**Hand-over after the customer visit: busway demonstration sample**

The customer makes low-voltage sandwich busway. His sales staff need a short length of it in a carrying case, to open on a client's desk, lift out and pass round. It is always shown dead, but it must be a true piece of the product. He wants 200 a year, and would like to share stock and tooling with his full lengths.

**The busway**
- Conductors in the order N, A, B, C, PE. Neutral equal to a phase; earth at least half a phase.
- Section rated 400 V, 50 Hz, 400 A, 15 kA for 1 s and 8 kV impulse, to IEC 61439-6, so at least 8 mm clearance and creepage at bare live parts.
- The three phases together lose no more than 80 W per metre when hot.

**His joint, which both ends must fit**
- Blades 50.8 mm deep, with 11 mm clear between neighbours, bare for at least 45 mm. The blades end 118 mm beyond the housing.
- The joint picks up earth on two flat faces, 70 mm apart and centred on the housing, that reach the blade ends.
- Housing 125 mm wide. The joint covers need two M6 threads on each broad face at each end, 97 mm apart and 10 mm from the housing's end.
- People will lean on the ends: each earth face must take 100 N sideways, 10 mm from the blade ends, without permanent bending.

**The case**
- Shut, with every fitting: at most 660 x 220 x 190 mm. Loaded: at most 12 kg.
- Carried in one hand, with a 200 N pull on the handle. It stands by itself when set down from the hand.
- The lid stays open unaided. With the sample inside, a 15 N push on the lid's edge must not tip the case.
- Shut, it keeps out dust and a light shower, and does not open by itself in a car boot.
- The sample lifts out without tools and must not rattle against hard walls.

# The design

## What the joint fixes

The ends are settled before the middle. Five blades with 11 mm gaps must sit between earth faces 70 mm apart. A sandwich wants its bars almost touching, so the bars run packed through the housing and spread at each end.

A 314 mm housing plus 118 mm of blade at each end makes 550 mm. That leaves room for padding and walls inside 660 mm.

## How much copper

| Choice | Option | Result |
|---|---|---|
| Live bars | 2 mm copper | About 100 W/m: over the limit |
| | **3 mm copper** | 3 x 400² x 2.1e-8 / 152e-6 = 66 W/m |
| | 5 mm copper | Adds 2 kg; the loaded case reaches 12.2 kg |
| Housing | One closed tube | Its fixed cavity cannot press on a stack whose width varies |
| | **Two channels and two covers** | Closes on the stack, then locks |
| Earth bar fixing | Bolts through the bar | Heads face phase C across 0.5 mm of insulation |
| | **Studs welded to the outer face** | The face on phase C stays unbroken |
| Case wall | 1.5 mm aluminium | About a sixth of the plywood's bending stiffness, at similar mass |
| | **6 mm plywood, 0.3 mm aluminium facing** | Stiff, and takes rivets |
| Handle | On the lid | Every carry loads latches and hinges |
| | **On the base's front wall** | The pull goes straight into the base |

N, A, B and C are 3 x 50.8 mm, or 2.6 A/mm². PE is 2 x 50.8 mm, two thirds of a phase.

## Packing and spreading the bars

Each live bar has 0.3 mm of heat-shrink sleeve and 0.2 mm of wound polyester film. The pitch is therefore 4 mm, with 1 mm of solid insulation between live bars in the housing and 0.5 mm to earth.

Outside, two opposite bends carry each outer bar to its place. B runs straight, A and C step out 10 mm, N 20 mm and PE 20.5 mm. All four gaps become 11 mm. The sleeves stop 48 mm from the tips.

A centred stack would leave only 6.5 mm between the neutral tip and its earth face. Moving the stack 2 mm toward the earth side gives 8.5 mm.

## Closing the housing on the stack

The channels' 3 mm webs press on the stack, carry away its heat and take the fault forces. Their flanges bolt to the covers. The 7 mm channel holes let M6 screws follow the stack's width. Sponge strips, 4 mm thick in 2.7 mm grooves, are squeezed by a third.

The covers' 25 mm walls face outward. Screw heads, labels and end blocks sit between them. Each block is 22 mm high and tapped right through: its own bolt enters from behind, the joint cover's from the front.

PE lies bare on a tinned web. At 3 N m each M6 stud pulls 3 / (0.2 x 0.006) = 2.5 kN, and a conical washer keeps the load. Toothed washers and serrated nuts bite through the paint to earth the covers.

Steel side plates, 2.28 mm thick, form the joint's earth faces and guard the tips. A 100 N push acts 107 mm from the foot. At the screw holes, the weakest section, 10,700 N mm / 73.5 mm³ gives 146 MPa on average, against 355 MPa yield; close to the two screws it is higher.

## A case that is carried on edge

The handle sits on the front wall, level with the sample's axis, so the hinge wall hangs lowest. Four rubber feet there stand 6.3 mm beyond the hinges.

A 200 N pull puts 100 N on each handle mount. Its two rivets sit off the line of pull, so prying raises each to about 100 x 24/14 / 2 = 86 N. Backing washers of 12 mm spread that to 0.9 MPa on the plywood.

Foam leaves a pocket 128.8 mm wide for the 125 mm housing. The lid's convoluted pad presses 5.6 mm onto the sample. At the ends there is 27 mm beside each side plate for fingers.

## Keeping the lid shut, or open

The base rim's tongue enters a groove in the lid rim and squeezes 3 mm sponge tape by 0.9 mm. The load is about 75 kPa x 3 mm x 1.47 m = 330 N. The two latches take half, roughly 85 N each.

Each latch lies 2.4 mm past dead centre, so its 29 mm lever needs about 85 x 2.4/29 = 7 N to lift. The rims stay 0.6 mm apart because the lever must draw the lid down a further 0.47 mm on its way over centre.

Stop hinges hold the lid at 92 degrees. Its depth then hangs behind the hinge pin, so its weight keeps it open.

## Pieces and processes at 200 a year

| Pieces | Material | Process and what it asks |
|---|---|---|
| Five bars | Copper ETP, tinned | Cut flat bar, bend all but B, bevel; 8 mm centreline bend radius |
| Film wraps | Polyester film | Wound on the straight run |
| Covers, channels | Aluminium 6063-T6 | Extrude, saw, drill, powder coat; earth seats masked, and the earth channel's web tinned |
| End blocks | Aluminium A380 | Die cast, with draft and cored pockets, paint, then mill and tap, which leaves the side plates' seat bare; the die pays only if full lengths share it |
| Side plates | Steel S355, zinc | Laser and bend |
| End collars | EPDM rubber | Die cut, 1 mm a side under the stack |
| Sealing strips | EPDM sponge | Cut from profile |
| Labels | Polyester film | Laser cut |
| Case panels | Plywood | Rout; 3.8 mm holes let 3 mm rivets follow the fittings |
| Facings | Aluminium 1050-H14 | Laser cut flat |
| Rims, trims | Aluminium 6063-T6 | Extrude, saw square, drill where riveted, anodise |
| Linings | EVA foam | Floor die cut; walls routed, with a rebate behind the rim |

Sleeves, screws, bolts, nuts, studs, washers, rivets, corner pieces, hinges, latches, handle, feet, lid pad and seal tape are bought.

## Order of assembly

1. Weld the studs to PE, then tin it. Sleeve and wrap the live bars.
2. Bond the stack between the channels under pressure and tighten the earth nuts.
3. Lay the strips, screw on the covers, bolt in the end blocks.
4. Stretch the collars over the tips and glue them. Add the side plates, test insulation and earth, then label.
5. Face the case walls and rivet the long trims to them in the flat. Glue up both shells, then fit rims, corners and feet.
6. Rivet on latches and handle, join the halves with the hinges, glue in foam and seal, load the sample.

## Check against the brief

| Target | Verdict |
|---|---|
| Conductor order, neutral, earth | Met: N equals a phase, PE is 67% |
| 80 W/m | Met by calculation: 66 W/m at 75 °C, and 78 W/m even at the sleeve's limit of 130 °C |
| 400 A temperature rise | To be tested |
| 15 kA for 1 s | To be tested. From 75 °C a phase warms by about 65 K; PE carrying it all alone by about 165 K, to 240 °C, near polyester's melting point, so the housing's share is to be worked out. Force on a web is estimated at 2.5 kN |
| 8 mm clearance and creepage | Not yet secured. Drawn sizes at rest give 6.5 + 2 = 8.5 mm at the neutral tip, at least 11 mm elsewhere; creepage over 45 mm. A 100 N push bends a side plate at least 2 mm and cuts the neutral gap to 6.5 mm or less while it lasts, but people lean only on a dead sample. The gap is to be gauged before and after that push, as scatter in the neutral's bends and any lasting set in the plate have only 8.5 - 8 = 0.5 mm to use up. Half a degree on the plate's bend takes 118 x 0.0087 = 1 mm, so the stack must move further over or the bends be held closer |
| 8 kV impulse | To be tested. Just outside the collars the film has ended, and only 0.3 mm of sleeve and 0.2 mm of air separate C from PE |
| Joint sizes | Met on dimensions: blades 50.8 mm deep, 11 mm apart, 48 mm bare; earth faces 70 mm apart; threads 97 mm apart, 10 mm from the end. Fit in the joint pack to be tested, as we have no gauge for it; ask the customer if it takes blades 2.5 mm off centre |
| 100 N on an earth face | To be tested: 146 MPa on average across the foot, but the two screws concentrate the load, and the peak there must first be worked out against 355 MPa |
| 660 x 220 x 190 mm | Met: 596 x 193 x 172 mm |
| 12 kg | Met: 10.2 kg |
| 200 N on the handle | To be tested; about 86 N a rivet |
| Stands when set down | Met: the load's axis falls between the feet, 43 mm inside the nearer pair |
| Lid stays open | Met: 92 degrees |
| 15 N push | To be tested; about 22 N is expected to tip it. With the sample out it tips far more easily |
| Dust, shower, staying shut | To be tested |
| Lifts out without tools | Met: hand latches, a loose sample and 27 mm for fingers |
| No hard contact | Met in normal carrying: at least 6 mm of foam on every side |
| Stock and tooling shared with full lengths | Open: ask the customer which profiles and dies he will share; without that, the end block needs another process |

Trade-offs, accepted unless marked:
- Not accepted yet: the sample has 4.8 mm of end play, and a hard drop on the case's end drives the side plates into the foam. Thicker end linings must take up the play, then be drop-tested.
- Cover nuts and block bolts must be reached with a spanner through the channels' open sides.
- The bare tips make the sample IP00, so it must never be energised on the desk.

design.py (build123d, millimetres) builds the pieces and their assembly, and ends with product, the parts list, where each made piece names the folder of its shop programs. Its other words: bodies: what moves as one, the first standing still; joins: how the copies of a body hold; joints: a tree, each at 0 in the pose drawn; after: joints that move first; holds_by: the pair that keeps a setting, or hand, or load; loose: taken away before the rest moves; stops: copies that meet at the end of a range; order: each copy with the way it comes from, and how far; show: about six seconds of the product at work; bends: pressed aside as the other moves; yearly: how many are made in a year; spec: the ratings, loads, sizes and flows of such a product. Part 1 of 2:

FILE: design.py
"""A sample length of five-bar sandwich busway in its carrying case."""
import math

from build123d import *


# Conductors run along y and stand on edge.
BAR_T, PE_T = 3, 2
BAR_H, BAR_EDGE_R = 50.8, 0.8  # 152 mm2 for 400 A
LEAD_IN, LEAD_ANGLE = 0.5, 15  # bevel on both faces of each tip
SLEEVE_T, SLEEVE_GRIP, FILM_T = 0.3, 0.02, 0.2
ROOT_Y, KNEE_Y, BARE_Y, TIP_Y, BAR_BEND_R = 172, 208, 227, 275, 8
TIP_GAP = 11  # between all tips, for the joint pack's equal spacers
STACK_PITCH = BAR_T + 2 * (SLEEVE_T + FILM_T)
STACK_W, STACK_H = 4 * STACK_PITCH + PE_T, BAR_H + 2 * (SLEEVE_T + FILM_T)
FAN = BAR_T + TIP_GAP - STACK_PITCH  # each live bar steps out this much further than its neighbour
PE_FAN = FAN + TIP_GAP - SLEEVE_T - FILM_T
STACK_X = 2  # toward the earth side, which leaves 8.5 mm of air beside the neutral tip

# Housing
HOUSING_W, HOUSING_L = 125, 314
HOUSING_H, CHANNEL_H, WEB, HAUNCH = 103, 53, 3, 8
COVER_H, COVER_WALL, COVER_LIP = (HOUSING_H - CHANNEL_H) / 2, 2.5, 5
STRIP_X, STRIP_W, STRIP_T, GROOVE_W, GROOVE_D = 13, 4, 4, 5, 2.7  # sponge, squeezed by a third
STUD_Y, STUD_L, STUD_FLANGE, STUD_HOLE = 50, 16, 7.5, 8.5
EARTH_WASHER_T, CONICAL_WASHER_T, TOOTHED_WASHER_T = 1.6, 1.5, 0.7
COVER_SCREWS = [(x, y) for x in (-46.5, 46.5) for y in (-99, 99)]
M6, M6_CLEAR = 6, 6.6
M6_SLACK = 7  # lets the channels close on the stack before they are bolted
BLOCK_PLAY = 0.7  # a side, for both coats and the spread of the cover's walls
BLOCK_W, BLOCK_D, BLOCK_H = HOUSING_W - 2 * (COVER_LIP + BLOCK_PLAY), 20, COVER_H - WEB
BLOCK_WALL, BLOCK_STOCK = 2, 0.6
POST_X, POST_D, POST_CORE, MOUTH_D, MOUTH_DEPTH, BOSS_X, BOSS_D = 48.5, 12, 4.5, 8, 1.5, 24, 10
POST_RIB = 8  # widened to shorten the blades of die steel beside the posts
BLOCK_Y = (HOUSING_L - BLOCK_D) / 2
BLOCK_BOLTS = [(x, y) for x in (-POST_X, POST_X) for y in (-BLOCK_Y, BLOCK_Y)]
BOSS_Z = (HOUSING_H - BLOCK_H) / 2
PLATE_T, PLATE_L, PLATE_GAP, PLATE_BEND_R, PLATE_CORNER_R = 2.28, 119, 70, 3.5, 3
PLATE_H = 98
FILLER_W, FILLER_T = 30, 8
FILLER_H, FILLER_GRIP = 68, 1  # its window is cut this much a side under the stack
LABEL_T, PHASE_LABEL, RATING_LABEL = 0.2, (112, 20), (98, 50)
OVAL_H, OVAL_R, OVAL_END_R = 25, 19, 10.5
PHASE_LABEL_Y, RATING_LABEL_Y, OVAL_LABEL_Y = 117, -6, 33

# Case. A wall's pieces have x along the wall, y up from the rim's face, z outward.
CASE_W, CASE_L, LID_DEPTH = 160, 592, 49
BASE_DEPTH = 118
PLY_T, FACING_T, SKIN = 6, 0.3, 1.3  # plywood, its aluminium facing, and the wall of rims and trims
PANEL_T = PLY_T + FACING_T
INSET = SKIN + PANEL_T
INNER_W, INNER_L = CASE_W - 2 * INSET, CASE_L - 2 * INSET
RIM_H, RIM_W = 12, PANEL_T + 2 * SKIN
BASE_WEB, LID_WEB = 2.5, 4  # from a rim's face to its panel
SEAL_W, SEAL_T, SEAL_SQUEEZE = 4, 3, 0.9  # sponge in the lid's groove keeps 85 N on each latch
RIM_GAP = 0.6  # between the latched rims; the levers take 0.47 of it to pass dead centre
TONGUE_W, TONGUE_H, TONGUE_R = 3, RIM_GAP + SEAL_SQUEEZE, 1
RIM_SLOT = PANEL_T + 0.3  # takes the thickest plywood and its glue
TRIM_LEG, TRIM_R, FLUTE_W, FLUTE_D, TRIM_FLUTE = 16, 2, 6, 0.3, 11.5
CORNER = 18  # rims and trims end this far from a corner
FITTING_T = 0.8
CAP_RIVET, CAP_LOBE_R, CAP_BALL, CAP_RISE = 16, 10, 13, 2
RIM_RIVET, EAR_RIVET, EAR_L, EAR_H, TRIM_RIVET_X = 8, 24, 30, 15, 88
RIVET_D, RIVET_HOLE, HANDLE_RIVET_D, HANDLE_HOLE = 3, 3.1, 4, 4.2
PANEL_HOLE = 3.8  # lets the rivets follow the fittings' holes on the thickest plywood
RIVET_HEAD = {RIVET_D: 5.5, HANDLE_RIVET_D: 7}
SPRING_WASHER_T, BACKING_T, RIVET_WASHER_T = 1.6, 1, 0.5
PANEL_GRIP, TRIM_GRIP = FITTING_T + INSET + RIVET_WASHER_T, INSET - FLUTE_D + RIVET_WASHER_T
RIM_Z = CAP_RISE + BASE_DEPTH
LINING_T, SIDE_LINING_T = 10, 8
LINING_H = BASE_DEPTH - INSET - LINING_T
REBATE_H, REBATE_D = RIM_H + 1, 2  # clears the rim and its rivets
MOUTH_W, MOUTH_L = CASE_W - 2 * RIM_W, CASE_L - 2 * RIM_W
PAD_T, PEAK_H = 45, 8
PEAK_D, PEAK_TIP_R, PEAK_PITCH, PEAK_ROW, PEAK_ROWS, PEAKS = 20, 4, 21, 19, 7, 27
BUSWAY_Z = CAP_RISE + INSET + LINING_T + HOUSING_H / 2

# Bought case fittings
HINGE_Y, HINGE_L, HINGE_OUT, KNUCKLE_R, LID_OPEN = 196, 34, 2.9, 2.8, 92
HINGE_LEAF, HINGE_PITCH, HINGE_LOW_RIVET, HINGE_T, HEEL = 31, 22, 25, SKIN + FITTING_T, 6.5
LID_HOME = LID_OPEN + math.degrees(RIM_GAP / (CASE_W + HINGE_OUT))  # pressed down until the front rims meet
LATCH_Y, LATCH_W, LATCH_H, LATCH_PITCH, LATCH_LOW_RIVET, BORDER_H = 186, 42, 34, 30, 25, 2.8
LEVER_W, LEVER_L, LEVER_R, LEVER_OPEN, PIN_R = 16, 29, 4, 90, 1.25
PIVOT_Y, PIVOT_Z = -16, 6
THROW, TUCK = 8, 2  # shut, the hasp's pin lies so far below and behind the lever's: 2.4 mm past dead centre
HOOK_Y, HOOK_Z, HOOK_W, HASP_LEAN, HASP_SWING = 6, 2.6, 10, 8, [-83, 70]
HASP_REACH, HASP_DROP = HOOK_Y + RIM_GAP - PIVOT_Y + THROW, PIVOT_Z - TUCK - HOOK_Z
HANDLE_DROP = 48  # level with the centre of mass
GRIP_L, GRIP_REACH, GRIP_BAR, GRIP_T, GRIP_OUT, RIB_PITCH, RIBS = 126, 46, 14, 17, 11, 6, 15
MOUNT_X, MOUNT_L, MOUNT_W, MOUNT_H, MOUNT_TOP, MOUNT_FLOOR = 65, 28, 28, 18, 10, 2.6
MOUNT_RIVETS = [(14, -7), (14, 7)]
FOOT_X, FOOT_IN = 240, 26.5  # on the hinge wall, where the case is set down
FOOT_D, FOOT_D2, FOOT_H, FOOT_HOLE, FOOT_SINK, FOOT_SEAT, FOOT_WASHER = 20, 17, 15, 4.3, 9, 4.2, 10.6


def pair(x, y):
    return [(-x, y), (x, y)]


def ear_holes(wall):
    return pair(wall / 2 - EAR_RIVET, -RIM_RIVET)


def cap_holes(wall, depth):
    return pair(wall / 2 - CAP_RIVET, CAP_RIVET - depth)


def trim_holes(depth):
    return pair(TRIM_RIVET_X, TRIM_FLUTE - depth)


def foot_holes(depth):
    return pair(FOOT_X, FOOT_IN - depth)


def fitting_holes(middle, pitch, drop):
    return pair(middle - pitch / 2, -drop) + pair(middle + pitch / 2, -drop)


LATCH_HOLES = fitting_holes(LATCH_Y, LATCH_PITCH, RIM_RIVET)
LATCH_LOW_HOLES = fitting_holes(LATCH_Y, LATCH_PITCH, LATCH_LOW_RIVET)
HINGE_HOLES = fitting_holes(HINGE_Y, HINGE_PITCH, RIM_RIVET)
HINGE_LOW_HOLES = pair(HINGE_Y, -HINGE_LOW_RIVET)
HANDLE_HOLES = [p for x, y in MOUNT_RIVETS for p in pair(MOUNT_X + x, y - HANDLE_DROP)]
DECK_HOLES = cap_holes(CASE_W, CASE_L / 2) + pair(CASE_W / 2 - CAP_RIVET, CASE_L / 2 - CAP_RIVET)

UP, DOWN = (Align.CENTER, Align.CENTER, Align.MIN), (Align.CENTER, Align.CENTER, Align.MAX)
BELOW = (Align.CENTER, Align.MAX)
ACROSS_WALL = Plane((0, 0, 0), x_dir=(0, 0, -1), z_dir=(1, 0, 0))


# ---- Conductors and insulation

def bar_path(offset, end):
    """The middle line of a bar whose ends step aside by offset."""
    half = [(0, ROOT_Y), (offset, KNEE_Y), (offset, end)] if offset else [(0, end)]
    return [(x, -y) for x, y in reversed(half)] + half


def along_bar(thickness, offset, end, cover=0):
    with BuildPart() as run:
        with BuildLine():
            if offset:
                FilletPolyline(bar_path(offset, end), radius=BAR_BEND_R)
            else:
                Line(bar_path(offset, end))
        with BuildSketch(Plane.XZ.offset(end)), Locations((offset, 0)):
            RectangleRounded(thickness + 2 * cover, BAR_H + 2 * cover, BAR_EDGE_R + cover)
        sweep()
    return run.part


def bar(thickness, offset):
    with BuildPart() as part:
        add(along_bar(thickness, offset, TIP_Y))
        with BuildSketch(Plane((offset, 0, 0))):
            face = thickness / 2
            Polygon((face, TIP_Y), (face - LEAD_IN, TIP_Y), (face, TIP_Y - LEAD_IN / math.tan(math.radians(LEAD_ANGLE))), align=None)
            mirror(about=Plane.YZ)
            mirror(about=Plane.XZ)
        extrude(amount=BAR_H, both=True, mode=Mode.SUBTRACT)
    return part.part


def insulation(offset, end, under, wall):
    with BuildPart() as part:
        add(along_bar(BAR_T, offset, end, under + wall))
        add(along_bar(BAR_T, offset, TIP_Y, under), mode=Mode.SUBTRACT)
    return part.part


def make_neutral_bar():
    return bar(BAR_T, 2 * FAN)


def make_outer_phase_bar():
    return bar(BAR_T, FAN)


def make_middle_phase_bar():
    return bar(BAR_T, 0)


def make_earth_bar():
    """Bare all along. Two studs on its outer face draw it onto the channel's tinned web; the face on phase C is unbroken."""
    return bar(PE_T, PE_FAN)


def make_sleeve(offset):
    return insulation(offset, BARE_Y, -SLEEVE_GRIP, SLEEVE_T + SLEEVE_GRIP)


def make_film_wrap():
    return insulation(0, HOUSING_L / 2 + FILLER_T, SLEEVE_T, FILM_T)


# ---- Housing

def cover_section():
    edge, inside = HOUSING_W / 2, HOUSING_W / 2 - COVER_LIP
    with BuildSketch() as section:
        Polygon((0, 0), (edge, 0), (edge, WEB), (inside + COVER_WALL, WEB), (inside + COVER_WALL, COVER_H - WEB),
                (edge, COVER_H - WEB), (edge, COVER_H), (inside, COVER_H), (inside, WEB), (0, WEB), align=None)
        fillet(section.vertices().group_by(Axis.Y)[-1], 0.8)
        mirror(about=Plane.YZ)
    return section.sketch


def make_cover():
    with BuildPart() as cover:
        with BuildSketch(Plane.XZ):
            add(cover_section())
        extrude(amount=HOUSING_L / 2, both=True)
        with Locations(COVER_SCREWS + BLOCK_BOLTS):
            Hole(M6_CLEAR / 2)
    return cover.part


def channel_section():
    back, edge, top = STACK_W / 2, HOUSING_W / 2 - STACK_X, CHANNEL_H / 2
    with BuildSketch() as section:
        Polygon((back, 0), (back + WEB, 0), (back + WEB, top - WEB), (edge, top - WEB), (edge, top), (back, top), align=None)
        chamfer(section.vertices().sort_by_distance((back + WEB, top - WEB))[0], HAUNCH)
        with Locations((STRIP_X, top)):
            Rectangle(GROOVE_W, GROOVE_D, align=BELOW, mode=Mode.SUBTRACT)
        mirror(about=Plane.XZ)
    return section.sketch


def channel(housing_middle):
    with BuildPart() as part:
        with BuildSketch(Plane.XZ):
            add(channel_section())
        extrude(amount=HOUSING_L / 2, both=True)
        with Locations((housing_middle, 0)), Locations(COVER_SCREWS[2:] + BLOCK_BOLTS[2:]):
            Hole(M6_SLACK / 2)
    return part.part


def make_side_channel():
    return channel(STACK_X)


def make_earth_channel():
    with BuildPart() as part:
        add(channel(-STACK_X))
        with Locations(Plane.YZ), Locations(pair(STUD_Y, 0)):
            Hole(STUD_HOLE / 2)
    return part.part


def end_block_casting():
    """A frame round a middle web, parted at z = 0, with machining stock on its +y face."""
    top = Plane.XY.offset(BLOCK_H / 2)
    with BuildPart() as block:
        with BuildSketch(), Locations((0, BLOCK_STOCK / 2)):
            Rectangle(BLOCK_W, BLOCK_D + BLOCK_STOCK)
        extrude(amount=BLOCK_H / 2, taper=1.5)
        with BuildSketch(top) as pocket:
            Rectangle(BLOCK_W - 2 * BLOCK_WALL, BLOCK_D - 2 * BLOCK_WALL)
            with Locations(pair(POST_X, 0)):
                Circle(POST_D / 2, mode=Mode.SUBTRACT)
            with Locations(pair(POST_X + POST_D / 2, 0)):
                Rectangle(POST_D, POST_RIB, mode=Mode.SUBTRACT)
            fillet(pocket.vertices(), 1)
        extrude(amount=(WEB - BLOCK_H) / 2, taper=2, mode=Mode.SUBTRACT)
        fillet(block.faces().filter_by(Plane.XY).sort_by(Axis.Z)[1].edges(), 0.5)
        with Locations(top), Locations(pair(POST_X, 0)):
            Cone(POST_CORE / 2 - 0.3, POST_CORE / 2, BLOCK_H / 2, align=DOWN, mode=Mode.SUBTRACT)
            Cone(MOUTH_D / 2 - 0.2, MOUTH_D / 2, MOUTH_DEPTH, align=DOWN, mode=Mode.SUBTRACT)
        mirror(about=Plane.XY)
        with Locations(pair(BOSS_X, 0)):
            Cylinder(BOSS_D / 2, BLOCK_D - BLOCK_WALL, rotation=(90, 0, 0))
    return block.part


def make_end_block():
    with BuildPart() as block:
        add(end_block_casting())
        split(bisect_by=Plane.XZ.offset(-BLOCK_D / 2))  # the milled seat of the side plates
        with Locations(pair(POST_X, 0)):
            Hole(M6 / 2)  # tapped through: the block's bolt from behind, the joint cover's from the front
        with Locations(Plane.XZ), Locations(pair(BOSS_X, 0)):
            Hole(M6 / 2)  # tapped through
    return block.part


def make_side_plate():
    """Guards the tips, and carries earth to the outer plates of the joint pack."""
    inside, outside = PLATE_GAP / 2, PLATE_GAP / 2 + PLATE_T
    with BuildPart() as plate:
        with BuildSketch() as section:
            Polygon((FILLER_W / 2, 0), (outside, 0), (outside, PLATE_L), (inside, PLATE_L), (inside, PLATE_T),
                    (FILLER_W / 2, PLATE_T), align=None)
            fillet(section.vertices().sort_by_distance((inside, PLATE_T))[0], PLATE_BEND_R)
            fillet(section.vertices().sort_by_distance((outside, 0))[0], PLATE_BEND_R + PLATE_T)
        extrude(amount=PLATE_H / 2, both=True)
        fillet(plate.edges().filter_by(Axis.X).group_by(Axis.Y)[-1], PLATE_CORNER_R)
        fillet(plate.edges().filter_by(Axis.Y).group_by(Axis.X)[0], PLATE_CORNER_R)
        with Locations(Plane.XZ), Locations((BOSS_X, -BOSS_Z), (BOSS_X, BOSS_Z)):
            Hole(M6_CLEAR / 2)
    return plate.part


def make_end_filler():
    """A closed rubber collar that grips the stack by its own stretch; drawn as cut."""
    with BuildPart() as filler:
        with BuildSketch():
            Rectangle(FILLER_W, FILLER_H)
            with Locations((STACK_X, 0)):
                RectangleRounded(STACK_W - 2 * FILLER_GRIP, STACK_H - 2 * FILLER_GRIP, 1, mode=Mode.SUBTRACT)
        extrude(amount=FILLER_T)
    return filler.part


def slab(width, length, thickness, radius=0):
    with BuildPart() as part:
        Box(width, length, thickness, align=UP)
        if radius:
            fillet(part.edges().filter_by(Axis.Z), radius)
    return part.part


def make_sealing_strip():
    """Drawn unsqueezed."""
    return slab(STRIP_W, HOUSING_L, STRIP_T)


def make_phase_label():
    return slab(*PHASE_LABEL, LABEL_T, 1)


def make_rating_label():
    return slab(*RATING_LABEL, LABEL_T, 2)


def make_oval_label():
    with BuildPart() as label:
        with BuildSketch() as oval:
            with Locations((0, OVAL_R - OVAL_H / 2)):
                Circle(OVAL_R)
            mirror(about=Plane.XZ, mode=Mode.INTERSECT)
            fillet(oval.vertices(), OVAL_END_R)
        extrude(amount=LABEL_T)
    return label.part


# ---- Case shells

def wall_panel(length, depth, web, thickness, holes, large_holes=()):
    with BuildPart() as panel:
        with BuildSketch(), Locations((0, -web)):
            Rectangle(length, depth - SKIN - web, align=BELOW)
        extrude(amount=thickness)
        with Locations(holes):
            Hole(PANEL_HOLE / 2)
        if large_holes:
            with Locations(large_holes):
                Hole(HANDLE_HOLE / 2)
    return panel.part


def long_panel(depth, web, thickness, holes, large_holes=()):
    frame_holes = ear_holes(CASE_L) + cap_holes(CASE_L, depth) + trim_holes(depth)
    return wall_panel(CASE_L - 2 * SKIN, depth, web, thickness, holes + frame_holes, large_holes)


def end_panel(depth, web, thickness):
    return wall_panel(INNER_W, depth, web, thickness, ear_holes(CASE_W) + cap_holes(CASE_W, depth))


def make_base_front_panel(thickness=PLY_T):
    return long_panel(BASE_DEPTH, BASE_WEB, thickness, LATCH_HOLES + LATCH_LOW_HOLES, HANDLE_HOLES)


def make_base_back_panel(thickness=PLY_T):
    return long_panel(BASE_DEPTH, BASE_WEB, thickness, HINGE_HOLES + HINGE_LOW_HOLES, foot_holes(BASE_DEPTH))


def make_base_end_panel(thickness=PLY_T):
    return end_panel(BASE_DEPTH, BASE_WEB, thickness)


def make_lid_front_panel(thickness=PLY_T):
    return long_panel(LID_DEPTH, LID_WEB, thickness, LATCH_HOLES)


def make_lid_back_panel(thickness=PLY_T):
    return long_panel(LID_DEPTH, LID_WEB, thickness, HINGE_HOLES + HINGE_LOW_HOLES, foot_holes(LID_DEPTH))


def make_lid_end_panel(thickness=PLY_T):
    return end_panel(LID_DEPTH, LID_WEB, thickness)


def make_deck_panel(thickness=PLY_T):
    """The base's floor and the lid's top."""
    with BuildPart() as panel:
        Box(INNER_W, INNER_L, thickness, align=UP)
        with Locations(DECK_HOLES):
            Hole(PANEL_HOLE / 2)
    return panel.part


# Each panel is faced with diamond-embossed aluminium sheet, whose fine grain is drawn smooth

def make_base_front_facing():
    return make_base_front_panel(FACING_T)


def make_base_back_facing():
    return make_base_back_panel(FACING_T)


def make_base_end_facing():
    return make_base_end_panel(FACING_T)


def make_lid_front_facing():
    return make_lid_front_panel(FACING_T)


def make_lid_back_facing():
    return make_lid_back_panel(FACING_T)


def make_lid_end_facing():
    return make_lid_end_panel(FACING_T)


def make_deck_facing():
    return make_deck_panel(FACING_T)


def rim_section(tongue):
    """A slot for the panel under a tongue, or under a groove for the seal; x runs into the case."""
    with BuildSketch() as section:
        Rectangle(RIM_W, RIM_H, align=(Align.MIN, Align.MAX))
        with Locations((SKIN + RIM_SLOT / 2, -BASE_WEB if tongue else -LID_WEB)):
            Rectangle(RIM_SLOT, RIM_H, align=BELOW, mode=Mode.SUBTRACT)
        with Locations((0, -RIM_H / 2)):
            Rectangle(2 * FLUTE_D, FLUTE_W, mode=Mode.SUBTRACT)
        with Locations((RIM_W / 2, 0)):
            if tongue:
                RectangleRounded(TONGUE_W, 2 * TONGUE_H, TONGUE_R)
            else:
                Rectangle(SEAL_W + 0.2, SEAL_T, align=BELOW, mode=Mode.SUBTRACT)
    return section.sketch


def rim(wall, holes, tongue):
    with BuildPart() as part:
        with BuildSketch(ACROSS_WALL):
            add(rim_section(tongue))
        extrude(amount=wall / 2 - CORNER, both=True)
        with Locations(holes + ear_holes(wall)):
            Hole(RIVET_HOLE / 2)
    return part.part


def make_base_front_rim():
    return rim(CASE_L, LATCH_HOLES, tongue=True)


def make_base_back_rim():
    return rim(CASE_L, HINGE_HOLES, tongue=True)


def make_base_end_rim():
    return rim(CASE_W, [], tongue=True)


def make_lid_front_rim():
    return rim(CASE_L, LATCH_HOLES, tongue=False)


def make_lid_back_rim():
    return rim(CASE_L, HINGE_HOLES, tongue=False)


def make_lid_end_rim():
    return rim(CASE_W, [], tongue=False)


def trim_section():
    with BuildSketch() as section:
        Rectangle(TRIM_LEG, TRIM_LEG, align=Align.MIN)
        fillet(section.vertices().sort_by_distance((0, 0))[0], TRIM_R)
        with Locations((SKIN, SKIN)):
            Rectangle(TRIM_LEG, TRIM_LEG, align=Align.MIN, mode=Mode.SUBTRACT)
        with Locations(Pos(0, TRIM_FLUTE), Pos(TRIM_FLUTE, 0) * Rot(Z=90)):
            Rectangle(2 * FLUTE_D, FLUTE_W, mode=Mode.SUBTRACT)
    return section.sketch


def trim(length):
    """A fluted angle along x, its legs toward +y and -z."""
    with BuildPart() as part:
        with BuildSketch(ACROSS_WALL):
            add(trim_section())
        extrude(amount=length / 2, both=True)
    return part.part


def make_long_trim():
    with BuildPart() as part:
        add(trim(CASE_L - 2 * CORNER))
        with Locations(trim_holes(0)):
            Hole(RIVET_HOLE / 2)
    return part.part


def make_short_trim():
    return trim(CASE_W - 2 * CORNER)


def make_base_corner_trim():
    return trim(BASE_DEPTH - RIM_H - CORNER)


def make_lid_corner_trim():
    return trim(LID_DEPTH - RIM_H - CORNER)


def make_floor_lining():
    return slab(INNER_L, INNER_W, LINING_T)


def wall_lining(length, thickness):
    with BuildPart() as lining:
        with BuildSketch():
            Rectangle(length, LINING_H, align=BELOW)
        extrude(amount=-thickness)
        with BuildSketch():
            Rectangle(length, REBATE_H, align=BELOW)
        extrude(amount=-REBATE_D, mode=Mode.SUBTRACT)
    return lining.part


def make_side_lining():
    return wall_lining(MOUTH_L, SIDE_LINING_T)


def make_end_lining():
    return wall_lining(INNER_W - 2 * SIDE_LINING_T, LINING_T)


# ---- Bought fittings

def make_lid_pad():  # the saddles between the convoluted foam's peaks are drawn flat
    with BuildPart() as peak:
        Cone(PEAK_D / 2, PEAK_TIP_R, PEAK_H, align=UP)
        fillet(peak.edges().sort_by(Axis.Z)[-1], PEAK_TIP_R)
    with BuildPart() as pad:
        Box(MOUTH_L, MOUTH_W, PAD_T - PEAK_H, align=UP)
        for short in (0, 1):
            with Locations((0, 0, PAD_T - PEAK_H)), GridLocations(PEAK_PITCH, 2 * PEAK_ROW, PEAKS - short, (PEAK_ROWS + 1) // 2 - short):
                add(peak.part)
    return pad.part


def make_lid_seal():
    """Tape laid round the lid's groove and butted at the corners; drawn unsqueezed."""
    with BuildPart() as seal:
        with BuildSketch():
            Rectangle(CASE_W - RIM_W + SEAL_W, CASE_L - RIM_W + SEAL_W)
            Rectangle(CASE_W - RIM_W - SEAL_W, CASE_L - RIM_W - SEAL_W, mode=Mode.SUBTRACT)
        extrude(amount=-SEAL_T)
    return seal.part


def make_foot():
    with BuildPart() as foot:
        with Locations((0, 0, -FOOT_H / 2)):
            Cone(FOOT_D2 / 2, FOOT_D / 2, FOOT_H)
        fillet(foot.edges().group_by(Axis.Z)[0], 0.08 * FOOT_H + 0.3)
        with Locations((0, 0, -FOOT_H / 2)):
            Cylinder(FOOT_HOLE / 2, FOOT_H, mode=Mode.SUBTRACT)
        with Locations((0, 0, -(FOOT_H + FOOT_SEAT) / 2)):
            Cylinder(FOOT_SINK / 2, FOOT_H - FOOT_SEAT, mode=Mode.SUBTRACT)
        with Locations((0, 0, 0.5 - FOOT_SEAT)):
            Cylinder(FOOT_WASHER / 2, 1, mode=Mode.SUBTRACT)  # the washer, moulded in
    return foot.part


def make_foot_washer():
    with BuildPart() as washer:
        with Locations((0, 0, 0.5 - FOOT_SEAT)):
            Cylinder(FOOT_WASHER / 2, 1)
            Cylinder(FOOT_HOLE / 2, 1, mode=Mode.SUBTRACT)
    return washer.part


def make_corner_cap():
    """Three riveted lobes round a raised corner; the case lies toward +x, +y and +z."""
    with BuildPart() as ball:
        with Locations((-CAP_RISE,) * 3):
            Box(*(CAP_BALL + CAP_RISE,) * 3, align=Align.MIN)
        fillet(ball.edges(), 4.5)
    with BuildPart() as cap:
        with Locations((-FITTING_T,) * 3):
            Box(*(CORNER + 1 + FITTING_T,) * 3, align=Align.MIN)
        fillet(cap.edges().sort_by_distance((-FITTING_T,) * 3)[:3], 1.5)
        with BuildSketch(Plane.XY, Plane.YZ, Plane.ZX), Locations((CAP_RIVET, CAP_RIVET)):
            Circle(CAP_LOBE_R)
        extrude(amount=-FITTING_T)
        add(ball.part)
        Box(*(2 * CORNER,) * 3, align=Align.MIN, mode=Mode.SUBTRACT)
        with BuildSketch(Plane.XY, Plane.YZ, Plane.ZX), Locations((CORNER - 0.1, CORNER - 0.1)):
            RectangleRounded(CAP_LOBE_R, CAP_LOBE_R, 1, align=Align.MAX)
        extrude(amount=SKIN)  # seats that bear on the panels between the trims' ends
        with Locations(Plane.XY, Plane.YZ, Plane.ZX), Locations((CAP_RIVET, CAP_RIVET)):
            Hole(RIVET_HOLE / 2, 2 * FITTING_T)
    return cap.part


def make_rim_corner(tongue):
    """Carries the rim's section round the corner; its two ears are riveted over the rims' ends."""
    mitre = Plane((0, 0, 0), z_dir=(1, -1, 0))
    with BuildPart() as corner:
        with BuildSketch(Plane.YZ):
            add(rim_section(tongue))
        extrude(amount=CORNER)
        with BuildSketch(Plane.XZ) as ear:
            Polygon((-FITTING_T, 0), (-FITTING_T, -4), (CORNER, -9), (CORNER + 2, -EAR_H), (EAR_L, -EAR_H), (EAR_L, 0), align=None)
            fillet(ear.vertices().filter_by(lambda v: v.X > CORNER), 3)
            with Locations((EAR_RIVET, -RIM_RIVET)):
                Circle(RIVET_HOLE / 2, mode=Mode.SUBTRACT)
        extrude(amount=FITTING_T)
        split(bisect_by=mitre)
        mirror(about=mitre)
    return corner.part


def hinge_leaf(side):
    """The lid's leaf (1) or the base's (-1), joggled over the rim. Their heels meet along the whole hinge and stop the lid."""
    pin = Vector(-RIM_GAP / 2, HINGE_OUT)
    heel = pin + Vector(0, HEEL).rotate(Axis.Z, -LID_OPEN / 2)
    back, step = heel + (0.8, -0.8), RIM_H + 0.2
    with BuildPart() as leaf:
        with BuildSketch(Plane.YZ):
            Polygon((0, 0), (step, 0), (step, -SKIN), (HINGE_LEAF, -SKIN), (HINGE_LEAF, FITTING_T), (step + 2 * HINGE_T, FITTING_T),
                    (step + HINGE_T, HINGE_T), (back.X, HINGE_T), back, heel, pin, align=None)
        extrude(amount=HINGE_L / 2, both=True)
        fillet(leaf.edges().filter_by(Axis.Z).group_by(Axis.Y)[-1], 6)
        with Locations((0, HINGE_LOW_RIVET), *pair(HINGE_PITCH / 2, RIM_RIVET)):
            Hole(RIVET_HOLE / 2)
        for owner, x, length in ((1, 0, HINGE_L / 2), (-1, -3 * HINGE_L / 8, HINGE_L / 4), (-1, 3 * HINGE_L / 8, HINGE_L / 4)):
            with Locations(Plane.YZ.offset(x)), Locations(pin):
                if owner == side:
                    Cylinder(KNUCKLE_R, length - 0.2)
                else:
                    Cylinder(HINGE_OUT + 0.1, length + 0.2, mode=Mode.SUBTRACT)
        with Locations(Plane.YZ), Locations(pin):
            if side > 0:
                Hole(PIN_R + 0.05)
            else:
                Cylinder(PIN_R, HINGE_L)
    return leaf.part


def make_hinge_base_leaf():
    return hinge_leaf(-1)


def make_hinge_lid_leaf():
    return hinge_leaf(1)


def latch_plate(side, height, holes):
    """A bowed plate with a raised border; its back steps down from the rim to the panel."""
    with BuildSketch() as outline:
        with BuildLine():
            shoulders = pair(LATCH_W / 2, side * (height - 5))
            Polyline(shoulders[0], *pair(LATCH_W / 2, side * 0.5), shoulders[1])
            ThreePointArc(shoulders[0], (0, side * height), shoulders[1])
        make_face()
        fillet(outline.vertices(), 2)
    with BuildPart() as plate:
        extrude(outline.sketch, BORDER_H, dir=(0, 0, 1))
        fillet(plate.edges().group_by(Axis.Z)[-1], 1)
        extrude(outline.sketch, SKIN, dir=(0, 0, -1))
        Box(LATCH_W, 2 * RIM_H + 0.4, SKIN, align=DOWN, mode=Mode.SUBTRACT)
        with BuildSketch(Plane.XY.offset(FITTING_T)):
            add(outline.sketch)
            offset(amount=-1.5)
        extrude(amount=BORDER_H, dir=(0, 0, 1), mode=Mode.SUBTRACT)
        with Locations([p for y in holes for p in pair(LATCH_PITCH / 2, side * y)]):
            Hole(RIVET_HOLE / 2)
    return plate.part


def make_keeper():
    with BuildPart() as hood:
        with Locations((0, HOOK_Y + 1, 1.6)):
            Torus(10.6, 1.5)
        split(bisect_by=Plane.ZX.offset(1))
    with BuildPart() as keeper:
        add(latch_plate(1, 25, [RIM_RIVET]))
        add(hood.part)
        with Locations((0, 21, FITTING_T)):
            Cylinder(1, 6, rotation=(90, 0, 0))  # the crease from the hood to the border
        with BuildSketch(Plane.YZ):  # the lip that the hasp hooks behind
            Polygon((1, 0), (HOOK_Y, 0), (HOOK_Y, HOOK_Z + 1.2), (HOOK_Y + 1.2, HOOK_Z + 1.2), (HOOK_Y + 1.2, HOOK_Z + 2.2),
                    (3, HOOK_Z + 2.2), (1, BORDER_H), align=None)
        extrude(amount=LEVER_W / 2 - 0.5, both=True)
    return keeper.part


def make_latch_base():
    with BuildPart() as base:
        add(latch_plate(-1, LATCH_H, [RIM_RIVET, LATCH_LOW_RIVET]))
        ear_x = LEVER_W / 2 - 1.5 * FITTING_T - 0.1
        with BuildSketch(Plane.YZ.offset(-ear_x), Plane.YZ.offset(ear_x)), Locations((PIVOT_Y, PIVOT_Z)):
            Circle(LEVER_R - 1)
            Rectangle(2 * (LEVER_R - 1), PIVOT_Z, align=BELOW)
        extrude(amount=FITTING_T / 2, both=True)
        with Locations((0, PIVOT_Y, PIVOT_Z)):
            Cylinder(PIN_R, LEVER_W, rotation=(0, 90, 0))
    return base.part


def make_latch_lever():
    """Drawn shut, about its pivot. Past dead centre the hasp pulls its heel onto the base; open, its nose stops there."""
    stop = PIVOT_Z - FITTING_T
    with BuildPart() as lever:
        with BuildSketch(Plane.YZ):
            Polygon((stop, LEVER_R), (-LEVER_L, LEVER_R), (-LEVER_L, LEVER_R - 1.5), (-THROW - 2, -stop), (2 - THROW, -stop),
                    (2.5, -3), (stop, LEVER_R - FITTING_T), align=None)
        extrude(amount=LEVER_W / 2, both=True)
        with BuildSketch():
            SlotOverall(2 * LEVER_L, LEVER_W, rotation=90)
        extrude(amount=PIVOT_Z, both=True, mode=Mode.INTERSECT)
        with BuildSketch(Plane.XY.offset(LEVER_R - FITTING_T)):
            SlotOverall(2 * (LEVER_L - FITTING_T), LEVER_W - 2 * FITTING_T, rotation=90)
        extrude(amount=-2 * PIVOT_Z, mode=Mode.SUBTRACT)
        with Locations(Plane.YZ), Locations((0, 0), (-THROW, -TUCK)):
            Hole(PIN_R + 0.05)
    return lever.part


def make_latch_hasp():
    """Drawn shut, about its pin: a channel whose closed end carries the hook."""
    back, skirt, nose = 2.3, -0.7, 0.5
    top, arm_x = HASP_REACH + 3.5, (LEVER_W + FITTING_T) / 2 + 0.1
    hanging = (Align.CENTER, Align.MAX, Align.MAX)
    with BuildPart() as hasp:
        with BuildSketch(Plane.YZ.offset(-arm_x), Plane.YZ.offset(arm_x)):
            Circle(back)
            Polygon((0, -back), (2 * THROW, skirt), (HASP_REACH, skirt), (top, nose), (top, back), (0, back), align=None)
        extrude(amount=FITTING_T / 2, both=True)
        Cylinder(PIN_R, 2 * arm_x, rotation=(0, 90, 0))
        with Locations((0, top, back)):
            Box(2 * arm_x, top - 2 * THROW - 0.5, FITTING_T, align=hanging)
            Box(2 * arm_x, 1.2, back - nose, align=hanging)
            Box(HOOK_W, 1.2, back + HASP_DROP, align=hanging)
        with Locations((0, (top + HASP_REACH) / 2, -HASP_DROP)):
            Box(HOOK_W, top - HASP_REACH, FITTING_T)
    return hasp.part


def make_handle_mount():
    with BuildPart() as mount:
        with BuildSketch(Plane.XZ):
            Polygon((0, 0), (MOUNT_L, 0), (MOUNT_L, 1), (MOUNT_TOP, MOUNT_H), (0, MOUNT_H), align=None)
        extrude(amount=MOUNT_W / 2, both=True)
        with Locations(Pos(0, 0, GRIP_OUT) * Rot(Y=-90)):
            Hole(2.6, 8)
        with Locations((0, 0, MOUNT_H)), Locations(MOUNT_RIVETS):
            CounterBoreHole(HANDLE_HOLE / 2, 4.25, MOUNT_H - MOUNT_FLOOR)
    return mount.part


def make_handle_grip():
    """A ribbed bow that hangs from two steel pins on the x axis."""
    with BuildPart() as grip:
        with BuildSketch() as bow:
            with Locations((0, GRIP_BAR / 2)):
                Rectangle(GRIP_L, GRIP_REACH + GRIP_BAR / 2, align=BELOW)
                Rectangle(GRIP_L - 2 * GRIP_BAR, GRIP_REACH - GRIP_BAR / 2, align=BELOW, mode=Mode.SUBTRACT)
            fillet(bow.vertices().group_by(Axis.Y)[1], 4)
            fillet(bow.vertices().group_by(Axis.Y)[0], 4 + GRIP_BAR)
        extrude(amount=GRIP_T / 2, both=True)
        fillet(grip.edges(), 3)
        with Locations((0, GRIP_BAR / 2 - GRIP_REACH)), GridLocations(RIB_PITCH, 0, RIBS, 1):
            add(Rot(Y=90) * Pos(Z=-2) * slab(GRIP_T + 1.6, GRIP_BAR + 1.6, 4, 3.8))
        with Locations(pair(MOUNT_X, 0)):
            Cylinder(2.5, 15.6, rotation=(0, 90, 0))
    return grip.part


# ---- Standard fasteners

def make_rivet(d, grip):
    """Semi-tubular, with its tail rolled over."""
    with BuildPart() as rivet:
        with BuildSketch(Plane.XZ):
            with BuildLine():
                Polyline((0, 0.3 * d), (0, 0.2 * d - grip), (0.35 * d, 0.2 * d - grip), (0.35 * d, -grip - 0.6), (0.75 * d, -grip - 0.6),
                         (0.75 * d, -grip), (d / 2, -grip), (d / 2, 0), (RIVET_HEAD[d] / 2, 0))
                TangentArc((0, 0.3 * d), (RIVET_HEAD[d] / 2, 0), tangent=(1, 0))
            make_face()
        revolve(axis=Axis.Z)
    return rivet.part


def hexagon(across_flats, height):
    with BuildPart() as part:
        with BuildSketch():
            RegularPolygon(across_flats / 2, 6, major_radius=False)
        extrude(amount=height)
    return part.part


def socket_screw(length, head, height, rounding, key):
    with BuildPart() as screw:
        Cylinder(head / 2, height, align=UP)
        fillet(screw.edges().sort_by(Axis.Z)[-1], rounding)
        Cylinder(M6 / 2, length, align=DOWN)
        add(Pos(Z=height - 0.6 * key) * hexagon(key, key), mode=Mode.SUBTRACT)
    return screw.part


def make_plate_screw():
    return socket_screw(16, 10, 6, 0.6, 5)


def make_cover_screw():
    return socket_screw(16, 13, 1.6, 0.5, 3)


def flanged_hexagon(height):  # the locking serrations are left smooth
    with BuildPart() as part:
        add(hexagon(10, height))
        Cylinder(14.2 / 2, 1.1, align=UP)
    return part.part


def make_block_bolt():
    with BuildPart() as bolt:
        add(flanged_hexagon(6.6))
        Cylinder(M6 / 2, 16, align=DOWN)
    return bolt.part


def make_flange_nut():
    with BuildPart() as nut:
        add(flanged_hexagon(6))
        Hole(M6 / 2)
    return nut.part


def make_earth_nut():
    with BuildPart() as nut:
        add(hexagon(10, 5.2))
        Hole(M6 / 2)
    return nut.part


def make_earth_stud():
    with BuildPart() as stud:
        Cylinder(M6 / 2, STUD_L, align=UP)
        chamfer(stud.edges().sort_by(Axis.Z)[-1], 0.6)
        Cylinder(STUD_FLANGE / 2, 1, align=UP)
    return stud.part


def make_washer(bore, outside, thickness):  # spring, conical and toothed washers are drawn flat and plain
    with BuildPart() as washer:
        Cylinder(outside / 2, thickness, align=UP)
        Hole(bore / 2)
    return washer.part


# ---- Places

BUSWAY = Pos(Z=BUSWAY_Z)
STACK = BUSWAY * Pos(X=STACK_X)
TURNS = [Rot(Z=0), Rot(Z=180)]
HALVES = [BUSWAY, BUSWAY * Rot(Y=180)]
COVERS = [half * Pos(Z=CHANNEL_H / 2) for half in HALVES]
LIVE_BARS = [STACK * Pos(X=(k + 0.5) * STACK_PITCH - STACK_W / 2) * TURNS[k < 2] for k in range(4)]  # N, A, B, C
HOUSING_ENDS = [half * turn * Pos(Y=HOUSING_L / 2) for half in HALVES for turn in TURNS]
PLATE_SEATS = [end * Pos(x, PLATE_T, BOSS_Z) * Rot(X=-90) for end in HOUSING_ENDS for x in (-BOSS_X, BOSS_X)]
SCREW_SEATS = [cover * Pos(x, y, WEB) for cover in COVERS for x, y in COVER_SCREWS]
NUT_SEATS = [seat * Pos(Z=-2 * WEB) * Rot(X=180) for seat in SCREW_SEATS]
BOLT_SEATS = [cover * Pos(x, y, -WEB) * Rot(X=180) for cover in COVERS for x, y in BLOCK_BOLTS]
STUDS = [STACK * Pos(STACK_W / 2, y) * Rot(Y=90) for y in (-STUD_Y, STUD_Y)]
GROOVES = [STACK * Rot(X=angle) * Pos(x, 0, CHANNEL_H / 2 - GROOVE_D) for angle in (0, 180) for x in (-STRIP_X, STRIP_X)]
FILLERS = [BUSWAY * Pos(Y=end * (HOUSING_L + FILLER_T) / 2) * Rot(X=90) * Pos(Z=-FILLER_T / 2) for end in (1, -1)]

HINGE_X, HINGE_Z = CASE_W / 2 + HINGE_OUT, RIM_Z + RIM_GAP / 2
BASE = Pos(Z=RIM_Z)
OPENED = Pos(HINGE_X, 0, HINGE_Z) * Rot(Y=LID_OPEN) * Pos(-HINGE_X, 0, RIM_GAP / 2)
LID = OPENED * Rot(X=180)
SHELLS = [(BASE, BASE_DEPTH), (LID, LID_DEPTH)]
FRONT, BACK = [Rot(Z=angle) * Pos(Y=-CASE_W / 2) * Rot(X=90) for angle in (-90, 90)]
ENDS = [turn * Pos(Y=-CASE_L / 2) * Rot(X=90) for turn in TURNS]
WALLS = [(FRONT, CASE_L), (BACK, CASE_L), (ENDS[0], CASE_W), (ENDS[1], CASE_W)]
CORNERS = [wall * Pos(X=-length / 2) * Rot(X=-90) for wall, length in WALLS]
PANEL, FACING = Pos(Z=-INSET), Pos(Z=PLY_T - INSET)
DECKS = [shell * Pos(Z=-depth) * Rot(X=180) for shell, depth in SHELLS]
HINGES = [BACK * Pos(X=x) for x in (-HINGE_Y, HINGE_Y)]
LATCHES = [FRONT * Pos(X=x) for x in (-LATCH_Y, LATCH_Y)]
LEVERS = [BASE * latch * Pos(0, PIVOT_Y, PIVOT_Z) * Rot(X=-LEVER_OPEN) for latch in LATCHES]
HASPS = [lever * Pos(0, -THROW, -TUCK) * Rot(X=LEVER_OPEN - HASP_LEAN) for lever in LEVERS]
HANDLE = BASE * FRONT * Pos(0, -HANDLE_DROP, -SKIN)


def uprights(shell, depth):
    return [shell * corner * Pos(Z=(CORNER - RIM_H - depth) / 2) * Rot(Y=-90) for corner in CORNERS]


def heads(wall, holes, out=FITTING_T):
    return [wall * Pos(x, y, out) for x, y in holes]


EAR_RIVETS = [p for shell, _ in SHELLS for wall, length in WALLS for p in heads(shell * wall, ear_holes(length))]
CAP_RIVETS = [p for shell, depth in SHELLS for wall, length in WALLS for p in heads(shell * wall, cap_holes(length, depth))]
DECK_RIVETS = [p for deck in DECKS for p in heads(deck, DECK_HOLES)]
TRIM_RIVETS = [p for shell, depth in SHELLS for wall in (FRONT, BACK) for p in heads(shell * wall, trim_holes(depth), -FLUTE_D)]
FRONT_RIVETS = [p for shell, _ in SHELLS for p in heads(shell * FRONT, LATCH_HOLES)]
HINGE_RIVETS = [p for shell, _ in SHELLS for p in heads(shell * BACK, HINGE_HOLES, HINGE_T)]
LOW_RIVETS = heads(BASE * FRONT, LATCH_LOW_HOLES) + heads(BASE * BACK, HINGE_LOW_HOLES) + heads(LID * BACK, HINGE_LOW_HOLES)
PANEL_RIVETS = CAP_RIVETS + DECK_RIVETS + LOW_RIVETS
RIVET_TAILS = [p * Pos(Z=-PANEL_GRIP) for p in PANEL_RIVETS] + [p * Pos(Z=-TRIM_GRIP) for p in TRIM_RIVETS]
HANDLE_SEATS = heads(BASE * FRONT, HANDLE_HOLES, -SKIN)
FEET = [p for shell, depth in SHELLS for p in heads(shell * BACK, foot_holes(depth), -SKIN)]


def at(places, piece, up=0):
    return [place * Pos(Z=up) * piece for place in places]

if __name__ == "__main__":
    assembly = Compound(children=[
        LIVE_BARS[0] * make_neutral_bar(),  # Neutral bar-1
        *at(LIVE_BARS[1::2], make_outer_phase_bar()),  # Outer phase bar
        LIVE_BARS[2] * make_middle_phase_bar(),  # Middle phase bar-1
        STACK * Pos(X=(STACK_W - PE_T) / 2) * make_earth_bar(),  # Earth bar-1
        LIVE_BARS[0] * make_sleeve(2 * FAN),  # Neutral sleeve-1
        *at(LIVE_BARS[1::2], make_sleeve(FAN)),  # Outer phase sleeve
        LIVE_BARS[2] * make_sleeve(0),  # Middle phase sleeve-1
        *at(LIVE_BARS, make_film_wrap()),  # Film wrap
        STACK * TURNS[1] * make_side_channel(),  # Side channel-1
        STACK * make_earth_channel(),  # Earth channel-1
        *at(STUDS, make_earth_stud()),  # Earth stud
        *at(STUDS, make_washer(6.4, 18, EARTH_WASHER_T), WEB),  # Earth washer
        *at(STUDS, make_washer(6.4, 14, CONICAL_WASHER_T), WEB + EARTH_WASHER_T),  # Conical washer
        *at(STUDS, make_earth_nut(), WEB + EARTH_WASHER_T + CONICAL_WASHER_T),  # Earth nut
        *at(COVERS, make_cover()),  # Cover
        *at(GROOVES, make_sealing_strip()),  # Sealing strip
        *at(SCREW_SEATS, make_washer(6.4, 11, TOOTHED_WASHER_T)),  # Toothed washer
        *at(SCREW_SEATS, make_cover_screw(), TOOTHED_WASHER_T),  # Cover screw
        *at(NUT_SEATS, make_flange_nut()),  # Cover nut
        *at([end * Pos(0, -BLOCK_D / 2, BOSS_Z) for end in HOUSING_ENDS], make_end_block()),  # End block
        *at(BOLT_SEATS, make_block_bolt()),  # Block bolt
        *at(FILLERS, make_end_filler()),  # End filler
        *at(HOUSING_ENDS, make_side_plate()),  # Side plate
        *at(PLATE_SEATS, make_washer(6.1, 11.8, SPRING_WASHER_T)),  # Spring washer M6
        *at(PLATE_SEATS, make_plate_screw(), SPRING_WASHER_T),  # Plate screw
        *at([COVERS[0] * turn * Pos(0, PHASE_LABEL_Y, WEB) for turn in TURNS], make_phase_label()),  # Phase label
        COVERS[0] * Pos(0, RATING_LABEL_Y, WEB) * make_rating_label(),  # Rating label-1
        COVERS[0] * Pos(0, OVAL_LABEL_Y, WEB) * make_oval_label(),  # Oval label-1
        *at([deck * PANEL for deck in DECKS], make_deck_panel()),  # Deck panel
        BASE * FRONT * PANEL * make_base_front_panel(),  # Base front panel-1
        BASE * BACK * PANEL * make_base_back_panel(),  # Base back panel-1
        *at([BASE * end * PANEL for end in ENDS], make_base_end_panel()),  # Base end panel
        LID * FRONT * PANEL * make_lid_front_panel(),  # Lid front panel-1
        LID * BACK * PANEL * make_lid_back_panel(),  # Lid back panel-1
        *at([LID * end * PANEL for end in ENDS], make_lid_end_panel()),  # Lid end panel
        *at([deck * FACING for deck in DECKS], make_deck_facing()),  # Deck facing
        BASE * FRONT * FACING * make_base_front_facing(),  # Base front facing-1
        BASE * BACK * FACING * make_base_back_facing(),  # Base back facing-1
        *at([BASE * end * FACING for end in ENDS], make_base_end_facing()),  # Base end facing
        LID * FRONT * FACING * make_lid_front_facing(),  # Lid front facing-1
        LID * BACK * FACING * make_lid_back_facing(),  # Lid back facing-1
        *at([LID * end * FACING for end in ENDS], make_lid_end_facing()),  # Lid end facing
        BASE * FRONT * make_base_front_rim(),  # Base front rim-1
        BASE * BACK * make_base_back_rim(),  # Base back rim-1
        *at([BASE * end for end in ENDS], make_base_end_rim()),  # Base end rim
        LID * FRONT * make_lid_front_rim(),  # Lid front rim-1
        LID * BACK * make_lid_back_rim(),  # Lid back rim-1
        *at([LID * end for end in ENDS], make_lid_end_rim()),  # Lid end rim
        *at([shell * wall * Pos(Y=-depth) for shell, depth in SHELLS for wall in (FRONT, BACK)], make_long_trim()),  # Long trim
        *at([shell * wall * Pos(Y=-depth) for shell, depth in SHELLS for wall in ENDS], make_short_trim()),  # Short trim
        *at(uprights(BASE, BASE_DEPTH), make_base_corner_trim()),  # Base corner trim
        *at(uprights(LID, LID_DEPTH), make_lid_corner_trim()),  # Lid corner trim
        *at([BASE * corner for corner in CORNERS], make_rim_corner(tongue=True)),  # Base rim corner
        *at([LID * corner for corner in CORNERS], make_rim_corner(tongue=False)),  # Lid rim corner
        *at([shell * corner * Pos(Z=-depth) for shell, depth in SHELLS for corner in CORNERS], make_corner_cap()),  # Corner cap
        *at([BASE * hinge * TURNS[1] for hinge in HINGES], make_hinge_base_leaf()),  # Hinge base leaf
        *at([OPENED * hinge for hinge in HINGES], make_hinge_lid_leaf()),  # Hinge lid leaf
        *at([OPENED * latch for latch in LATCHES], make_keeper()),  # Keeper
        *at([BASE * latch for latch in LATCHES], make_latch_base()),  # Latch base
        *at(LEVERS, make_latch_lever()),  # Latch lever
        *at(HASPS, make_latch_hasp()),  # Latch hasp
        *at([HANDLE * turn * Pos(MOUNT_X) for turn in TURNS], make_handle_mount()),  # Handle mount
        HANDLE * Pos(Z=GRIP_OUT) * make_handle_grip(),  # Handle grip-1
        *at([foot * Rot(X=180) for foot in FEET], make_foot()),  # Foot
        *at([foot * Rot(X=180) for foot in FEET], make_foot_washer()),  # Foot washer
        *at(EAR_RIVETS + FRONT_RIVETS, make_rivet(RIVET_D, FITTING_T + RIM_W)),  # Rim rivet
        *at(HINGE_RIVETS, make_rivet(RIVET_D, HINGE_T + RIM_W)),  # Hinge rivet
        *at(PANEL_RIVETS, make_rivet(RIVET_D, PANEL_GRIP)),  # Panel rivet
        *at(TRIM_RIVETS, make_rivet(RIVET_D, TRIM_GRIP)),  # Trim rivet
        *at(RIVET_TAILS, make_washer(3.2, 7, RIVET_WASHER_T)),  # Rivet washer
        *at(HANDLE_SEATS, make_rivet(HANDLE_RIVET_D, MOUNT_FLOOR + PANEL_T + BACKING_T), MOUNT_FLOOR),  # Handle rivet
        *at(FEET, make_rivet(HANDLE_RIVET_D, FOOT_SEAT + PANEL_T + BACKING_T), FOOT_SEAT),  # Foot rivet
        *at(HANDLE_SEATS + FEET, make_washer(4.3, 12, BACKING_T), -PANEL_T - BACKING_T),  # Backing washer
        BASE * Pos(Z=INSET - BASE_DEPTH) * Rot(Z=90) * make_floor_lining(),  # Floor lining-1
        *at([BASE * wall * PANEL for wall in (FRONT, BACK)], make_side_lining()),  # Side lining
        *at([BASE * wall * PANEL for wall in ENDS], make_end_lining()),  # End lining
        LID * Pos(Z=INSET - LID_DEPTH) * Rot(Z=90) * make_lid_pad(),  # Lid pad-1
        LID * make_lid_seal(),  # Lid seal-1
    ])


# ---- Product

def named(piece, last, first=1):
    return [f"{piece}-{n}" for n in range(first, last + 1)]


def made(material, finish, *names, **more):
    return {name: {"folder": name.lower().replace(" ", "_"), "material": material, "finish": finish, **more} for name in names}


def bought(what, material, finish, grams, **more):
    return {"bought": what, "material": material, "finish": finish, "grams": grams, **more}


def way(place, direction=(0, 0, 1)):
    """A direction of a place, in the product's frame."""
    return [round(v, 6) for v in (place * Pos(direction)).position - place.position]


def put(copies, direction, travel=40):
    return {"put": copies, "from": direction, "travel": travel}


def wall_names(half, kind):
    """In the order of WALLS."""
    return [f"{half} front {kind}-1", f"{half} back {kind}-1", *named(f"{half} end {kind}", 2)]


WASHER_OF = dict(zip(named("Panel rivet", len(PANEL_RIVETS)) + named("Trim rivet", 8) + named("Handle rivet", 4) + named("Foot rivet", 4),
                     named("Rivet washer", len(RIVET_TAILS)) + named("Backing washer", 8)))


def riveting(rivets, out):
    """Tails that end on plywood are rolled on washers."""
    washers = [WASHER_OF[rivet] for rivet in rivets if rivet in WASHER_OF]
    return [put(washers, [-v for v in out])] * bool(washers) + [put(rivets, out, 80)]


def ear_rivets(k, w):
    """In wall w of the base (k = 0) or the lid (1)."""
    return named("Rim rivet", 8 * k + 2 * w + 2)[-2:]


def edge_trims(k):
    return named("Long trim", 2 * k + 2, 2 * k + 1) + named("Short trim", 2 * k + 2, 2 * k + 1)


def shell_steps(k, half):
    """The long trims are riveted to their walls in the flat, where the anvil has room."""
    shell = SHELLS[k][0]
    outs, feet = [way(shell * wall) for wall, _ in WALLS], (2 * k + 2, 2 * k + 1)
    steps = [{"put": [f"Deck panel-{k + 1}"]}, put([f"Deck facing-{k + 1}"], way(DECKS[k]))]
    for w, (panel, facing, edge) in enumerate(zip(wall_names(half, "panel"), wall_names(half, "facing"), edge_trims(k))):
        flat = [{"put": [panel]}, put([facing], outs[w]), put([edge], outs[w])]
        if w < 2:
            flat += riveting(named("Trim rivet", 4 * k + 2 * w + 2)[-2:], outs[w])
        steps += [{"group": f"{half} wall {w + 1}", "steps": flat}, put([f"@{half} wall {w + 1}"], outs[w])]
    steps += [
        *[put([f"{half} corner trim-{n + 1}"], way(shell * corner, (-1, -1, 0))) for n, corner in enumerate(CORNERS)],
        put(wall_names(half, "rim"), way(shell)),
        put(named(f"{half} rim corner", 4), way(shell)),
        *[put([f"Corner cap-{4 * k + n + 1}"], way(shell * corner, (-1, -1, -1)), 60) for n, corner in enumerate(CORNERS)],
        *riveting(named("Panel rivet", 20 + 4 * k)[-4:], way(DECKS[k])),
    ]
    for w, out in enumerate(outs):
        steps += riveting(ear_rivets(k, w) + named("Panel rivet", 8 * k + 2 * w + 2)[-2:], out)
    return [*steps, put(named("Foot", *feet) + named("Foot washer", *feet), outs[1]), *riveting(named("Foot rivet", *feet), outs[1])]


def shell_joins(k, half):
    panels, facings, deck = wall_names(half, "panel"), wall_names(half, "facing"), f"Deck panel-{k + 1}"
    return [
        *[[facing, panel, "glue"] for facing, panel in zip(facings + [f"Deck facing-{k + 1}"], panels + [deck])],
        *[[panel, deck, "glue"] for panel in panels],
        *[[end, side, "glue"] for end in panels[2:] for side in panels[:2]],
        *[[edge, facing, "glue"] for edge, facing in zip(edge_trims(k) + named(f"{half} corner trim", 4), 2 * facings)],
        *[[edge, panel, "glue"] for edge, panel in zip(wall_names(half, "rim"), panels)],  # the slots are filled with epoxy
        *[[rivet, under, "stake"] for w, under in enumerate(wall_names(half, "rim")) for rivet in ear_rivets(k, w)],
    ]


def copies_in(steps):
    return [c for step in steps for c in step.get("put") or copies_in(step["steps"]) if not c.startswith("@")]


def hooked(opening):
    """Both latches with the levers so many degrees from shut and the hooks over the keepers' lips."""
    reach, pin = math.hypot(HASP_REACH, HASP_DROP), Vector(0, -THROW, -TUCK).rotate(Axis.X, -opening)
    lean = math.asin((PIVOT_Z + pin.Z - HOOK_Z) / reach) - math.asin(HASP_DROP / reach)
    hasp = round(LEVER_OPEN - opening + math.degrees(lean) - HASP_LEAN, 1)
    return {f"{joint} {n}": angle for n in (1, 2) for joint, angle in (("lever", LEVER_OPEN - opening), ("hasp", -hasp))}


BARS = ["Neutral bar-1", "Outer phase bar-1", "Middle phase bar-1", "Outer phase bar-2"]
SLEEVES = [name.replace("bar", "sleeve") for name in BARS]
FILMS = named("Film wrap", 4)
